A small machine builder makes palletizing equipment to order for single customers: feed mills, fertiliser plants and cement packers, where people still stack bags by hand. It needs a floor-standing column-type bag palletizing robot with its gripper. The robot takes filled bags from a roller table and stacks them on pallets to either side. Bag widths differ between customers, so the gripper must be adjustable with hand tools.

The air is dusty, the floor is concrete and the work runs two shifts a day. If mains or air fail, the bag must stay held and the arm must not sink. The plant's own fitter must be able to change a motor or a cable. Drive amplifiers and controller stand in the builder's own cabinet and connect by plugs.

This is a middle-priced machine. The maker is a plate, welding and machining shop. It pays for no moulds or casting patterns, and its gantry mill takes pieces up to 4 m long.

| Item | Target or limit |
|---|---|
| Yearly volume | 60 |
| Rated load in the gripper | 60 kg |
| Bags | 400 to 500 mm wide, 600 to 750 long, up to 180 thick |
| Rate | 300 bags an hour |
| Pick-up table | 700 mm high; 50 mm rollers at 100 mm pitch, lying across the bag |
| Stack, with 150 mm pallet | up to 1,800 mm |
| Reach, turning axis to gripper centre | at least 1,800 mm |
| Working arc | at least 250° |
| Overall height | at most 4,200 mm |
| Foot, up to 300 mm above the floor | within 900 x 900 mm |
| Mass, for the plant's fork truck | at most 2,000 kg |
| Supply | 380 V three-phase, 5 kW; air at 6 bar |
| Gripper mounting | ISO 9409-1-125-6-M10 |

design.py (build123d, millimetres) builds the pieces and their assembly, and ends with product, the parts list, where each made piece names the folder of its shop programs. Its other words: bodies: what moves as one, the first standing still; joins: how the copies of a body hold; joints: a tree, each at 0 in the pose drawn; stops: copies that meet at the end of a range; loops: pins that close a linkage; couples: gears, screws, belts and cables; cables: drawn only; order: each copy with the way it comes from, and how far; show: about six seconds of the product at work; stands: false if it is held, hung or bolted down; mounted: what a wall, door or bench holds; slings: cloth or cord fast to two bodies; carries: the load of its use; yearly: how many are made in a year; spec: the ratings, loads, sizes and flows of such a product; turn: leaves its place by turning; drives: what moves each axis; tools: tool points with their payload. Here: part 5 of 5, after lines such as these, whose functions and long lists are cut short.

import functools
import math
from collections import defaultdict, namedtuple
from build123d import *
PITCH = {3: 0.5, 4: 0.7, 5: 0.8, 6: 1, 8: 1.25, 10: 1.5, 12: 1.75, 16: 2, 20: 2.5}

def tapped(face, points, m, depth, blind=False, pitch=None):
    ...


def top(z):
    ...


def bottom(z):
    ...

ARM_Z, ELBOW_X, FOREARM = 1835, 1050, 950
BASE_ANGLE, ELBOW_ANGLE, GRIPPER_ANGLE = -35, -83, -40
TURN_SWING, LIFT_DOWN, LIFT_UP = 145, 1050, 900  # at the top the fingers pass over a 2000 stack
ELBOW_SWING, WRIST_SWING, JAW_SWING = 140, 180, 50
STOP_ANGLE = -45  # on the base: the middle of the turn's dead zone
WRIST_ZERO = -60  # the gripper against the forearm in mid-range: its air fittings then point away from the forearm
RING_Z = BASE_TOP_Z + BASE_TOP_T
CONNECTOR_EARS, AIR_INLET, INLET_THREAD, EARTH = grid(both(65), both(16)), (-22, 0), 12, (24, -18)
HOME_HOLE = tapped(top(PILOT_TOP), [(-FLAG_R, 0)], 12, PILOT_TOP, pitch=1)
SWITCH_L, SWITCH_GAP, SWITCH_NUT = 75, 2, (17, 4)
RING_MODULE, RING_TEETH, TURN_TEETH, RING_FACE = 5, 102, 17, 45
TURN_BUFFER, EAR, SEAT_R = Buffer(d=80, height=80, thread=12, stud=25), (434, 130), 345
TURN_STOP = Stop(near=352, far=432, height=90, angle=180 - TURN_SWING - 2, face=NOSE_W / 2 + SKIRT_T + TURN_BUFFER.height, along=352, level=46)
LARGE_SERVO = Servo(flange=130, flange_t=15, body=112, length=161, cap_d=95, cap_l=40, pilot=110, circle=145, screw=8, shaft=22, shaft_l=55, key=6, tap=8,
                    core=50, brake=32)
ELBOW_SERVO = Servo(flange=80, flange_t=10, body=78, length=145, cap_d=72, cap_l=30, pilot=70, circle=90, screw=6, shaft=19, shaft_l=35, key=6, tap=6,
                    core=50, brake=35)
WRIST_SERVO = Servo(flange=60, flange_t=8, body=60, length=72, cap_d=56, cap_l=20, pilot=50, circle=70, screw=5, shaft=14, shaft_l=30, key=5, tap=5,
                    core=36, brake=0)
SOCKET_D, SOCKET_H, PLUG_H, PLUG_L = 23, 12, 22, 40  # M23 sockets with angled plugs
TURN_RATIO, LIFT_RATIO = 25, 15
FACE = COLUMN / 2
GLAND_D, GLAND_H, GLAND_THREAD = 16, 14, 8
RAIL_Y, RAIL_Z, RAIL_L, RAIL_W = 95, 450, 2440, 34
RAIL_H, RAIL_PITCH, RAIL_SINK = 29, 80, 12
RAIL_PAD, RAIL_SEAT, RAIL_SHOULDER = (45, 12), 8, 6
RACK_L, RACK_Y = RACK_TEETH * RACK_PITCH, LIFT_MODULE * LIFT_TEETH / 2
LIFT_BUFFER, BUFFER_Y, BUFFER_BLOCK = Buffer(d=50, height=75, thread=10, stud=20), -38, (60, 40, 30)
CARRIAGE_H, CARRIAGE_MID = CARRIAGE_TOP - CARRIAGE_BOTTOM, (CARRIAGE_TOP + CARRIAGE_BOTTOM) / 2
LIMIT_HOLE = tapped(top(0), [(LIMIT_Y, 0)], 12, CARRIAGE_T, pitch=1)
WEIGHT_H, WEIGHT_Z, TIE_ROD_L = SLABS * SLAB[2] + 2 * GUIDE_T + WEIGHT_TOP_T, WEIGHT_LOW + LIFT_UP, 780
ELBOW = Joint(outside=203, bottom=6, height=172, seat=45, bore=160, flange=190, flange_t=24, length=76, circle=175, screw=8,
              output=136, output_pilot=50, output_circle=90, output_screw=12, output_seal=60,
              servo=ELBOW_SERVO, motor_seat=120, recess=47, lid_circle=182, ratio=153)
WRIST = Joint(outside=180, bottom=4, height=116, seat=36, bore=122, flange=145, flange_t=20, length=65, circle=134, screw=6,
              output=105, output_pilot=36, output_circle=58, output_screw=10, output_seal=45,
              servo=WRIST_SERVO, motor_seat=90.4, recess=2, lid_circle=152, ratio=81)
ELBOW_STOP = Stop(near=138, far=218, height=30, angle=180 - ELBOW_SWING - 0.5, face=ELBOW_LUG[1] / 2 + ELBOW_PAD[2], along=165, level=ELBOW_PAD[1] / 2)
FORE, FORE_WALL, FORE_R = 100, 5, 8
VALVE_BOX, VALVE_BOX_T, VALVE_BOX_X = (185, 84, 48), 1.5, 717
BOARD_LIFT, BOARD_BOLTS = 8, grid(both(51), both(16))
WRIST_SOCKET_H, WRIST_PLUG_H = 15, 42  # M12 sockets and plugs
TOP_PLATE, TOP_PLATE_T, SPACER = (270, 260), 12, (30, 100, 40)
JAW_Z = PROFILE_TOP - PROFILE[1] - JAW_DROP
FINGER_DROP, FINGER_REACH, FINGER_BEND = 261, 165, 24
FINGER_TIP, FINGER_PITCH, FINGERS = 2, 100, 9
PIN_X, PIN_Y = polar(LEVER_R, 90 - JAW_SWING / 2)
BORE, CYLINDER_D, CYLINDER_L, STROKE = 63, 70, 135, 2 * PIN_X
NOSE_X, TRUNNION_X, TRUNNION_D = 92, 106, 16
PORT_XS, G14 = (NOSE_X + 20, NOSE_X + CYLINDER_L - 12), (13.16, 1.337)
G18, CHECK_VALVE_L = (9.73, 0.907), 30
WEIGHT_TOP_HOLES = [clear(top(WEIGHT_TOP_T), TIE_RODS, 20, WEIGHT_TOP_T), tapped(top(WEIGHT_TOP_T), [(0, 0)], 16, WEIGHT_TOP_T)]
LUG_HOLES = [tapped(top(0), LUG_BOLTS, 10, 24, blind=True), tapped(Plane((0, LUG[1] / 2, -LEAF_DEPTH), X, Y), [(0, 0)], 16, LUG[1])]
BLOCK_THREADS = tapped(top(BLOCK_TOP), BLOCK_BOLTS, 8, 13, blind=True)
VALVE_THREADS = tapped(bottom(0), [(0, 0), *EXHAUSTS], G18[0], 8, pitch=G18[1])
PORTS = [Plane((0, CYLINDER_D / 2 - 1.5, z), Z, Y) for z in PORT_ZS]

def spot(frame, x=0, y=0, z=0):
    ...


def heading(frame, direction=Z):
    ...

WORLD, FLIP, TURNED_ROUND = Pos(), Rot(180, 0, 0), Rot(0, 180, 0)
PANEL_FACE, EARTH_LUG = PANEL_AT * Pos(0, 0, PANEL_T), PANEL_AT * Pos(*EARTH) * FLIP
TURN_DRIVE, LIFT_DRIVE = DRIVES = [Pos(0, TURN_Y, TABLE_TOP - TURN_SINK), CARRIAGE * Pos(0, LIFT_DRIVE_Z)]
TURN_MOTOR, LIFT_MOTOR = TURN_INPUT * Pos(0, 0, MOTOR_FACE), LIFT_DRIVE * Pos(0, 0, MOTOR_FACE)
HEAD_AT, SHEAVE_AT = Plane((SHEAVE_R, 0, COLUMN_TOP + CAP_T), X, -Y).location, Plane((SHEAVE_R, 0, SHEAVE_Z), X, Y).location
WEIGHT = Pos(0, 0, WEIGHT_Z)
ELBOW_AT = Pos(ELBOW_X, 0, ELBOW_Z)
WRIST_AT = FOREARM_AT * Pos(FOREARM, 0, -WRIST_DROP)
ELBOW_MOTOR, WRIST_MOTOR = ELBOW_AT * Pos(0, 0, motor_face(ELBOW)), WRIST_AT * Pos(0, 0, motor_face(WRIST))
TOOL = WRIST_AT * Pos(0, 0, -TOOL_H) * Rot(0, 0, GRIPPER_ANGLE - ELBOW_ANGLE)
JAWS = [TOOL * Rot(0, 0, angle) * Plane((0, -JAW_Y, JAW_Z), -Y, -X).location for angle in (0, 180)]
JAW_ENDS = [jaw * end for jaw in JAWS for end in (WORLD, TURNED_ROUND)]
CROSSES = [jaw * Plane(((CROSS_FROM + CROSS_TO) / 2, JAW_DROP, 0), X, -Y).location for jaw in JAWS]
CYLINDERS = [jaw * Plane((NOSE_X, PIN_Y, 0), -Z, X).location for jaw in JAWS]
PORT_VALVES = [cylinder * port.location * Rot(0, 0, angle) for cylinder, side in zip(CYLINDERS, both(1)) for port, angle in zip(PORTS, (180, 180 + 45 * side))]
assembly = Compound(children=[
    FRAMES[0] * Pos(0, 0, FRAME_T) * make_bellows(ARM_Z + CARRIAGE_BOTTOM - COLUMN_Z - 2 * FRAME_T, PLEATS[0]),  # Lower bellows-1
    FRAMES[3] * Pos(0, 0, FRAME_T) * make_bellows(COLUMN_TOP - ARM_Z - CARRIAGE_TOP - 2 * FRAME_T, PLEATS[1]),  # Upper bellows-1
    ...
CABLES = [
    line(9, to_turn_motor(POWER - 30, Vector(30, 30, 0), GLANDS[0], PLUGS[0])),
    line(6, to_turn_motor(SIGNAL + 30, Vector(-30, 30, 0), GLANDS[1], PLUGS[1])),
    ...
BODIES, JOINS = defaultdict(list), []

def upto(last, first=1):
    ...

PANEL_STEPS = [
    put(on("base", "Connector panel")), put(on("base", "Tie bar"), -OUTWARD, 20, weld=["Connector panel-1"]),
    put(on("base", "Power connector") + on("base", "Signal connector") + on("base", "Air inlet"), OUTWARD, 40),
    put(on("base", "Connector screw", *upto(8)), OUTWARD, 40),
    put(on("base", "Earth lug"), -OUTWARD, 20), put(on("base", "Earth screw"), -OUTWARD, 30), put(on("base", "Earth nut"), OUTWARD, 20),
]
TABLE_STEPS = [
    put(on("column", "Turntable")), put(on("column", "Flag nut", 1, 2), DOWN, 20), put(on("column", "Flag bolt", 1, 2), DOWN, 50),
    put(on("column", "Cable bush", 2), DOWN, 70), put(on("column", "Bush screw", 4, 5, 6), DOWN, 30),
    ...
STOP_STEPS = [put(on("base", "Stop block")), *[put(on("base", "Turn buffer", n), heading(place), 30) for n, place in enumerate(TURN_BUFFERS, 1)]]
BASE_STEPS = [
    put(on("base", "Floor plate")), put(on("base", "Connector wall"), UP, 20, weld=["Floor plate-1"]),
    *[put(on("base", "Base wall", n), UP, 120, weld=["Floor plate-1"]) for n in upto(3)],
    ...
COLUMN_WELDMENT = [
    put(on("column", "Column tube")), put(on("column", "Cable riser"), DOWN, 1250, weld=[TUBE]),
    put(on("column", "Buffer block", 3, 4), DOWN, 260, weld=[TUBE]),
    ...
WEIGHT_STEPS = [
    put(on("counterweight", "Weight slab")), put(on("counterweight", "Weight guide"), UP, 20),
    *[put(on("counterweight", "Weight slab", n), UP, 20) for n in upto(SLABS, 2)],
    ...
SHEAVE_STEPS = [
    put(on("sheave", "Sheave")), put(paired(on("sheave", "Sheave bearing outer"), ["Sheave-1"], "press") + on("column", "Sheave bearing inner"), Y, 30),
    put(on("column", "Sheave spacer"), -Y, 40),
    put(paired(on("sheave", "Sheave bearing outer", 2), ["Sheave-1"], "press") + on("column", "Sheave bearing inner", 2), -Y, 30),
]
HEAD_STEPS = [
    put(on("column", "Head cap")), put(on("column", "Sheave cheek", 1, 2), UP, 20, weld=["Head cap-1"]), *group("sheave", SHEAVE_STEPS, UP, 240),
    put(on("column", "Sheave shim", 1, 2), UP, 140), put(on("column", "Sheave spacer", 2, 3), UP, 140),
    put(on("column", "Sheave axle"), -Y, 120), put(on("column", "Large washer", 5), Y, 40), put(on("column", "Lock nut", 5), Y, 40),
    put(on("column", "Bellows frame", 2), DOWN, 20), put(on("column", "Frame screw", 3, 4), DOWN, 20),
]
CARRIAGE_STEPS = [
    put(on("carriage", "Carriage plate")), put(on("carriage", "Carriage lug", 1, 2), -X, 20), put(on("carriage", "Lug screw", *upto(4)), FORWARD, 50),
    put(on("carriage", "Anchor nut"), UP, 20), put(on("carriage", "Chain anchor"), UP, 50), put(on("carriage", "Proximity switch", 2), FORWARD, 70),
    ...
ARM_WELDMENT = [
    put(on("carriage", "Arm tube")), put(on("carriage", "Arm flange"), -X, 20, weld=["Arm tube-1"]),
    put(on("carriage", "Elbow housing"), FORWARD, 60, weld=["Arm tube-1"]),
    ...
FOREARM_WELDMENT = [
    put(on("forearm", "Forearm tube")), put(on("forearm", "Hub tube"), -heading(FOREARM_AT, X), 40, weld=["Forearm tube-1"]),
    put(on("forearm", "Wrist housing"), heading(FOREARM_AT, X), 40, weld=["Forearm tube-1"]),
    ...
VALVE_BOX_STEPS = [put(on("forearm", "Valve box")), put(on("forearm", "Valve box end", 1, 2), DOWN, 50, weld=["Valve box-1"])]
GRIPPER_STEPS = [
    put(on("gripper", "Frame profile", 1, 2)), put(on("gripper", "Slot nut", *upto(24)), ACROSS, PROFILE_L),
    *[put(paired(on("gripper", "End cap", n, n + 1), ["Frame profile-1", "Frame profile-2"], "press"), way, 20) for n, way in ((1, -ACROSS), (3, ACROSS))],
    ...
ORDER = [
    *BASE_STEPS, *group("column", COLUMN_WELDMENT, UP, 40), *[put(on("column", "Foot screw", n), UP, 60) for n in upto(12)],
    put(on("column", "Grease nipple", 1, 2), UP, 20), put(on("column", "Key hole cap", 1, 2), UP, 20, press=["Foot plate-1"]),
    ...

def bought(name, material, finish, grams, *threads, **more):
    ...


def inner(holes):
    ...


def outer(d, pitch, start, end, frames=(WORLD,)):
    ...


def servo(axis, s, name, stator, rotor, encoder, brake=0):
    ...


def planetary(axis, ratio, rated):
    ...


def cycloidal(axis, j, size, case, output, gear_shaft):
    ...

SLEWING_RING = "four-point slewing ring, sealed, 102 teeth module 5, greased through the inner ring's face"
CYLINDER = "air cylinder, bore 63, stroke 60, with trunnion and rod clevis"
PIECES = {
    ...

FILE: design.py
    **servo("Lift", LARGE_SERVO, "AC servo motor 2 kW 3000 rpm 6.4 N m, 24 V brake, absolute encoder, IP65", 5550, 1600, 150, brake=1500),
    **servo("Elbow", ELBOW_SERVO, "AC servo motor 1 kW 3000 rpm (5000 at most) 3.2 N m, high inertia, 24 V brake 3.8 N m, absolute encoder, IP65",
            2450, 1400, 80, brake=600),
    **servo("Wrist", WRIST_SERVO, "AC servo motor 0.4 kW 3000 rpm 1.27 N m, absolute encoder, IP65", 910, 300, 40),
    **planetary("Turn", TURN_RATIO, 330), **planetary("Lift", LIFT_RATIO, 208), **cycloidal("Elbow", ELBOW, "RV-40E", 3900, 5400, 750),
    **cycloidal("Wrist", WRIST, "RV-20E", 2000, 2700, 380),
    "Slewing ring outer": bought(SLEWING_RING, "steel", "steel", 31500),
    "Slewing ring inner": bought(SLEWING_RING, "steel", "steel", 25000),
    "Rail": bought(f"profile rail, size 35, {RAIL_L} long", "steel", "steel", 15900),
    "Rail block": bought("sealed ball block for size 35 rail, HGH35CA type", "steel", "steel", 1500, inner(BLOCK_THREADS)),
    "Rack": bought("rack, module 3, hardened and ground, 2.1 m", "steel", "steel", 12450),
    "Lower bellows": bought("pleated way cover of coated fabric", "fabric", "black fabric", 900),
    "Upper bellows": bought("pleated way cover of coated fabric, upper", "fabric", "black fabric", 1070),
    "Drag chain": bought("drag chain 50 x 100, R170, 26 links, with end brackets and strain-relief combs", "PA6", "black plastic", 1100, flexible=True),
    "Floor anchor": bought("wedge anchor M20 with nut and washer", "steel", "zinc steel", 230),
    "Power connector": bought("heavy-duty connector, size 24B, 24 poles and earth, 16 A 500 V, keyed", "aluminium", "grey paint", 330),
    "Signal connector": bought("heavy-duty connector, size 24B, 46 poles and earth, keyed", "aluminium", "grey paint", 330),
    "Earth lug": bought("ring terminal M5 with toothed washer", "copper", "tin", 3), "Cable clip": bought("P-clip for a 4 mm wire", "PA6", "black plastic", 1),
    "Grease plug": bought("taper screw plug DIN 906 M8 x 1, with sealant", "steel", "zinc steel", 2, outer(8, 1, 0, -8)),
    "Air inlet": bought("bulkhead push-in fitting M16 for 8 mm tube", "brass", "nickel", 45, outer(16, 1.5, 0, -INLET_THREAD)),
    "Proximity switch": bought("inductive proximity switch M12, 24 V, 4 mm range", "brass", "nickel", 35, outer(12, 1, -1, 8 - SWITCH_L)),
    "Switch nut": bought("lock nut M12 x 1", "brass", "nickel", 4, inner(tapped(top(SWITCH_NUT[1]), [(0, 0)], 12, SWITCH_NUT[1], pitch=1))),
    "Turn buffer": bought("cellular polyurethane buffer 80 x 80 with M12 stud, 700 J at 31 kN", "TPU", "#c8b070 plastic", 400,
                          outer(TURN_BUFFER.thread, PITCH[TURN_BUFFER.thread], 0, -TURN_BUFFER.stud)),
    "Buffer": bought("cellular polyurethane buffer 50 x 75 with M10 stud, 250 J at 12 kN", "TPU", "#c8b070 plastic", 130,
                     outer(LIFT_BUFFER.thread, PITCH[LIFT_BUFFER.thread], 0, -LIFT_BUFFER.stud)),
    "Elbow pad": bought("polyurethane stop pad 100 x 26 x 45, 95 Shore A, with two steel bushes", "TPU", "#e0dccb plastic", 150),
    "Grease nipple": bought("grease nipple DIN 71412 A M8 x 1", "steel", "zinc steel", 5, outer(8, 1, 0, -5.5)),
    "Key hole cap": bought("push-in plug for a 20 mm hole", "TPE", "white plastic", 1),
    "Riser bush": bought("edge bush for tube 60 x 40 x 3", "PA6", "black plastic", 6),
    "Sheave shim": bought("shim ring DIN 988 25 x 35 x 1 (0.3 to 1.5, to suit)", "steel", "steel", 4),
    "Chain anchor": bought("leaf chain anchor bolt M16, for LH0844", "steel", "zinc steel", 150, outer(16, 2, 20, -24)),
    "Servo plug": bought("angled servo plug M23, keyed", "zinc", "black paint", 90, inner(tapped(bottom(1), [(0, 0)], SOCKET_D, SOCKET_H - 1, pitch=1))),
    "Wrist socket": bought("keyed panel socket M12, front-mounted by M16 x 1.5, IP67", "brass", "nickel", 20, outer(GLAND_D, 1.5, 0, -GLAND_THREAD),
                           outer(12, 1, 4, WRIST_SOCKET_H)),
    "Wrist plug": bought("keyed plug M12, IP67", "PA6", "black plastic", 12, inner(tapped(bottom(6), [(0, 0)], 12, WRIST_SOCKET_H - 6, pitch=1))),
    "Cable gland": bought("low cable gland M16 x 1.5", "PA6", "black plastic", 4, outer(GLAND_D, 1.5, 0, -GLAND_THREAD)),
    "Conduit fitting": bought("fitting M32 x 1.5 for 34 mm corrugated conduit", "PA6", "black plastic", 12, outer(32, 1.5, 0, -GLAND_THREAD)),
    "Box grommet": bought("rubber grommet for a 12 mm hole", "rubber EPDM", "black rubber", 1),
    "Cover grommet": bought("rubber grommet for a 30 mm hole", "rubber EPDM", "black rubber", 3),
    "Flange grommet": bought("rubber grommet for a 45 mm hole", "rubber EPDM", "black rubber", 4),
    "Forearm grommet": bought("slit rubber grommet for a 22 mm hole and two leads", "rubber EPDM", "black rubber", 4),
    "Reed grommet": bought("slit rubber grommet for a 12 mm hole and two leads", "rubber EPDM", "black rubber", 1),
    "Plate grommet": bought("slit rubber grommet for a 14 mm hole and two leads", "rubber EPDM", "black rubber", 3),
    "Box seal": bought("self-adhesive closed-cell foam strip 6 x 3", "foam", "black rubber", 2),
    "Solenoid valve": bought("5/2 double solenoid valve 24 V 3 W, with push-in fittings", "aluminium", "aluminium", 150, inner(VALVE_THREADS)),
    "Silencer": bought("sintered silencer G1/8", "bronze", "bronze", 6, outer(*G18, 0, 6)),
    "Check valve": bought("screw-in non-return valve G1/8 for 8 mm tube", "brass", "nickel", 20, outer(*G18, 0, 6)),
    "Board pillar": bought("hexagon pillar M3 x 8, male and female", "brass", "brass", 2, outer(3, 0.5, 0, -FORE_WALL),
                           inner(tapped(top(BOARD_LIFT), [(0, 0)], 3, 6))),
    "Box pillar": bought("hexagon pillar M4, male and female", "brass", "brass", 16, outer(4, 0.7, 0, -FORE_WALL),
                         inner(tapped(top(VALVE_BOX[2] - VALVE_BOX_T), [(0, 0)], 4, 8))),
    "Air tee": bought("bulkhead push-in tee M14 for 8 mm tube", "brass", "nickel", 55, outer(14, 1, 0, -TOP_PLATE_T)),
    "Swivel elbow": bought("plug-in swivel elbow, 8 mm stem, for 8 mm tube", "PA6", "black plastic", 5),
    "Hose tie": bought("cable tie 4.8 wide", "PA6", "white plastic", 1),
    "Speed valve": bought("one-way throttle elbow G1/4 for 8 mm tube, meter-out, with 4 mm branch", "brass", "white plastic", 38, outer(*G14, 0, -7)),
    "Holding valve": bought("pilot-operated non-return valve with meter-out throttle, G1/4, for 8 mm tube", "brass", "white plastic", 60, outer(*G14, 0, -7)),
    "Cylinder barrel": bought(CYLINDER, "aluminium", "aluminium", 720, *[inner(tapped(port, [(0, 0)], G14[0], 9, pitch=G14[1])) for port in PORTS]),
    "Cylinder rod": bought(CYLINDER, "steel", "steel", 720),
    "Clevis pin": bought("clevis pin 14 x 37, grooved", "steel", "zinc steel", 52),
    "Reed switch": bought("reed switch 24 V with band clamp", "PA6", "black plastic", 8),
    "Trunnion bush": bought("wrapped plain bush 16 x 18 x 12", "bronze", "bronze", 5),
    "Lever bush": bought("wrapped plain bush 14 x 16 x 15", "bronze", "bronze", 6),
    "Jaw key": bought("parallel key DIN 6885 B 8 x 7 x 20", "steel", "steel", 9),
    "Slot nut": bought("slot nut M6 for slot 8", "steel", "zinc steel", 12, inner(tapped(top(-0.6), [(0, 0)], 6, 8))),
    "End cap": bought("end cap for profile 30 x 60", "PA6", "black plastic", 8),
}
for name, patterns in (("Base top", [HOME_HOLE]), ("Carriage plate", [LIMIT_HOLE]), ("Carriage lug", LUG_HOLES[1:]), ("Weight top", WEIGHT_TOP_HOLES[1:])):
    PIECES[name]["threads"] = [thread for holes in patterns for thread in inner(holes)]


def hinge(name, parent, child, frame, **more):
    return {"name": name, "type": "hinge", "on": parent, "moves": child, "at": list(spot(frame)), "axis": list(heading(frame)), **more}


def slide(name, parent, child, frame, span):
    return {"name": name, "type": "slide", "on": parent, "moves": child, "at": list(spot(frame)), "axis": list(heading(frame)), "range": span}


def swing(half, drawn):
    return [-half - drawn, half - drawn]


def end_stops(joint, stop, drawn, striker, buffer):
    return [{"joint": joint, "at": at, "between": [f"{striker}-1", f"{buffer}-{n}"]} for n, at in zip((2, 1), swing(180 - stop.angle, drawn))]


def geared(axis, drive, ratio):
    return {"follows": f"{axis.lower()} rotor", "drive": drive, "ratio": ratio, "between": [f"{axis} reducer input-1", f"{axis} reducer output-1"],
            "unit": True}


def servo_drive(axis, rated, speed, overload=3, **more):
    return {"joint": axis.lower(), "by": [f"{axis} stator-1", f"{axis} rotor-1"], "rated": rated, "peak": overload * rated, "speed": speed, **more}


TURN_DRAWN = -90 - BASE_ANGLE - STOP_ANGLE  # from mid-range, where the nose points away from the stop
product = {
    "name": "Column-type bag palletizing robot",
    "yearly": 60,
    "pieces": PIECES,
    "bodies": BODIES,
    "joins": JOINS,
    "joints": [
        hinge("turn", "base", "column", Pos(0, 0, RING_Z + 35), range=swing(TURN_SWING, TURN_DRAWN)),
        hinge("turn pinion", "column", "turn pinion", TURN_DRIVE), hinge("turn rotor", "column", "turn rotor", TURN_MOTOR),
        slide("lift", "column", "carriage", Pos(FACE + RAIL_SEAT + RAIL_H / 2, 0, ARM_Z + CARRIAGE_MID), [-LIFT_DOWN, LIFT_UP]),
        hinge("lift pinion", "carriage", "lift pinion", LIFT_DRIVE), hinge("lift rotor", "carriage", "lift rotor", LIFT_MOTOR),
        slide("counterweight", "column", "counterweight", WEIGHT * Pos(0, 0, WEIGHT_H / 2), [-LIFT_UP, LIFT_DOWN]),
        hinge("sheave", "column", "sheave", SHEAVE_AT),
        hinge("elbow", "carriage", "forearm", ELBOW_AT * Pos(0, 0, ELBOW.seat), range=swing(ELBOW_SWING, ELBOW_ANGLE)),
        hinge("elbow rotor", "carriage", "elbow rotor", ELBOW_MOTOR),
        hinge("wrist", "forearm", "gripper", WRIST_AT * Pos(0, 0, WRIST.seat), range=swing(WRIST_SWING, GRIPPER_ANGLE - ELBOW_ANGLE - WRIST_ZERO)),
        hinge("wrist rotor", "forearm", "wrist rotor", WRIST_MOTOR),
        *[joint for k, (frame, cylinder) in enumerate(zip(JAWS, CYLINDERS), 1) for joint in (
            hinge(f"jaw {k}", "gripper", f"jaw {k}", frame, range=[0, JAW_SWING]),
            hinge(f"trunnion {k}", "gripper", f"cylinder {k}", frame * Pos(TRUNNION_X, PIN_Y)),
            slide(f"stroke {k}", f"cylinder {k}", f"rod {k}", cylinder * FLIP, [0, STROKE]))],
    ],
    "loops": [{"between": [f"rod {k}", f"jaw {k}"], "at": list(spot(frame, PIN_X, PIN_Y)), "axis": list(heading(frame))} for k, frame in enumerate(JAWS, 1)],
    "stops": [{"joint": "lift", "at": -LIFT_DOWN, "between": ["Carriage lug-1", "Buffer-1"]},
              {"joint": "lift", "at": LIFT_UP, "between": ["Carriage lug-2", "Buffer-2"]},
              *end_stops("turn", TURN_STOP, TURN_DRAWN, "Pinion guard", "Turn buffer"), *end_stops("elbow", ELBOW_STOP, ELBOW_ANGLE, "Elbow lug", "Elbow pad")],
    "couples": [
        {"follows": "turn pinion", "drive": "turn", "ratio": RING_TEETH / TURN_TEETH, "between": ["Turn pinion-1", "Slewing ring outer-1"]},
        geared("Turn", "turn pinion", TURN_RATIO),
        {"follows": "lift pinion", "drive": "lift", "ratio": -math.degrees(1 / RACK_Y), "between": ["Lift pinion-1", "Rack-1"]},
        geared("Lift", "lift pinion", LIFT_RATIO),
        geared("Elbow", "elbow", ELBOW.ratio), geared("Wrist", "wrist", WRIST.ratio),
        {"follows": "counterweight", "drive": "lift", "ratio": -1, "cable": True},
    ],
    "drives": [
        servo_drive("Turn", 950, 80, overload=2, brake=True),  # its amplifier stops at 317 N m on the reducer's shaft, which is rated 330
        # The lift's ramps are held to 3 m/s2: the loaded forearm then tilts the elbow's bearing with 1560 N m of the 1666 allowed,
        # and with 2080 of the 3332 allowed for a moment in an emergency stop.
        # The lift's amplifier stops at 197 N m on the reducer's shaft, which is rated 208.
        servo_drive("Lift", 2850, 600, overload=2.3, brake=True), servo_drive("Elbow", 305, 140, brake=True), servo_drive("Wrist", 80, 200),
        *[{"joint": f"jaw {k}", "by": [f"Cylinder barrel-{k}", f"Cylinder rod-{k}"], "rated": 95, "peak": 120, "speed": 150} for k in (1, 2)],
    ],
    "tools": [{"on": "Top plate-1", "at": list(spot(TOOL, z=JAW_Z - FINGER_DROP + 60)), "payload_kg": 60}],  # with the gripper, about 100 kg at the flange
    "carries": [{"on": [f"Finger-{n}" for n in upto(2 * FINGERS)], "newtons": 600}],
    "slings": [[name, "column", "carriage"] for name in ("Lower bellows-1", "Upper bellows-1", "Drag chain-1")],
    # Rails, all from the cabinet through the two base connectors (the cabinet takes 3 x 380 V, 5 kW):
    #   motor power, 3 x 220 V from one servo amplifier each, by the first connector (16 A a pole, two poles in parallel above that):
    #     turn 8 A, 16 A peak, 4G1.5; lift 10 A, 23 A peak, 4G1.5; elbow 6 A, 18 A peak, 4G1; wrist 2.8 A, 8.4 A peak, 4G0.5
    #   spring brakes, 24 V from a safe output and relay each, by 2 x 0.5 in the motor's lead: turn and lift 0.9 A, elbow 0.5 A (all 24 poles are used)
    #   earth, by the first connector: with each motor's lead, and by wires of their own to a stud on bare metal on the base and on each link
    #   encoders, 5 V 0.2 A each from their amplifiers, four shielded six-core leads by the second connector (36 of its 46 poles are used)
    #   24 V 2 A from the cabinet's supply, its 0 V earthed, by the second connector: the home switch and the lift's limit switch go to inputs of the
    #     controller; a six-core lead to the terminal board brings 24 V and two sourcing outputs for the valve's coils (0.13 A each), and returns the
    #     two reed switches. A core that chafes to earth blows a fuse, and moves no jaw.
    #   air, 0.6 MPa from the cabinet's regulator, whose pressure switch stops the cycle under 0.45: inlet, check valve, solenoid valve, two tees,
    #     a holding valve on each cylinder's closing port and a speed valve on its opening port
    #   Every lead has a plug at its far end, and crimp contacts that unlatch from the base connector, so that it can be drawn out alone.
    #   The amplifiers guard their motors against overload. The stop buttons act in the cabinet, on two channels, as a stop of category 1: the
    #   amplifiers ramp the lift down at 7.2 m/s2 and the other axes at peak torque, and after 0.5 s a safety relay takes the torque away
    #   and drops the three brakes.
    #   If the mains fail, the brakes drop at once and every amplifier shorts its motor through a resistor; the brakes alone stop the loaded turn
    #   in 18 degrees and the elbow in 38. The jaws stay shut only as long as their air lasts; the rod locks are still missing.
    #   The cell's fence, which keeps people from the arm, is the site's.
    "cables": CABLES,
    "order": ORDER,
    "show": [
        {"move": {"lift": 200, "turn": 60, "elbow": 40, "wrist": -20, "jaw 1": JAW_SWING, "jaw 2": JAW_SWING}, "seconds": 1.3},
        {"move": {"lift": -600}, "seconds": 1.4}, {"move": {"jaw 1": 0, "jaw 2": 0}, "seconds": 0.4}, {"move": {"lift": -100}, "seconds": 0.9},
        {"move": {"turn": -50, "elbow": 20, "wrist": -110}, "seconds": 1.5}, {"move": {"lift": -900}, "seconds": 1.4},
        {"move": {"jaw 1": JAW_SWING, "jaw 2": JAW_SWING}, "seconds": 0.4},
    ],
    "stands": False,
    "mounted": ["Floor plate-1", *[f"Floor anchor-{n}" for n in upto(8)]],
    "spec": {
        "grams": 1500000,
        "volts": 380, "watts": 5000,  # at the cabinet, which is left out
        "mates": [["Tool flange-1", "PCD 125"]],
        "flows": [{"of": "air", "bar": 6, "in": list(spot(PANEL_FACE, *AIR_INLET, 12)), "out": list(spot(PORT_VALVES[0], z=-4)), "bore": 4}],
        "loads": [{"on": "Tool flange-1", "newtons": 600, "way": [0, 0, -1]}],
    },
}
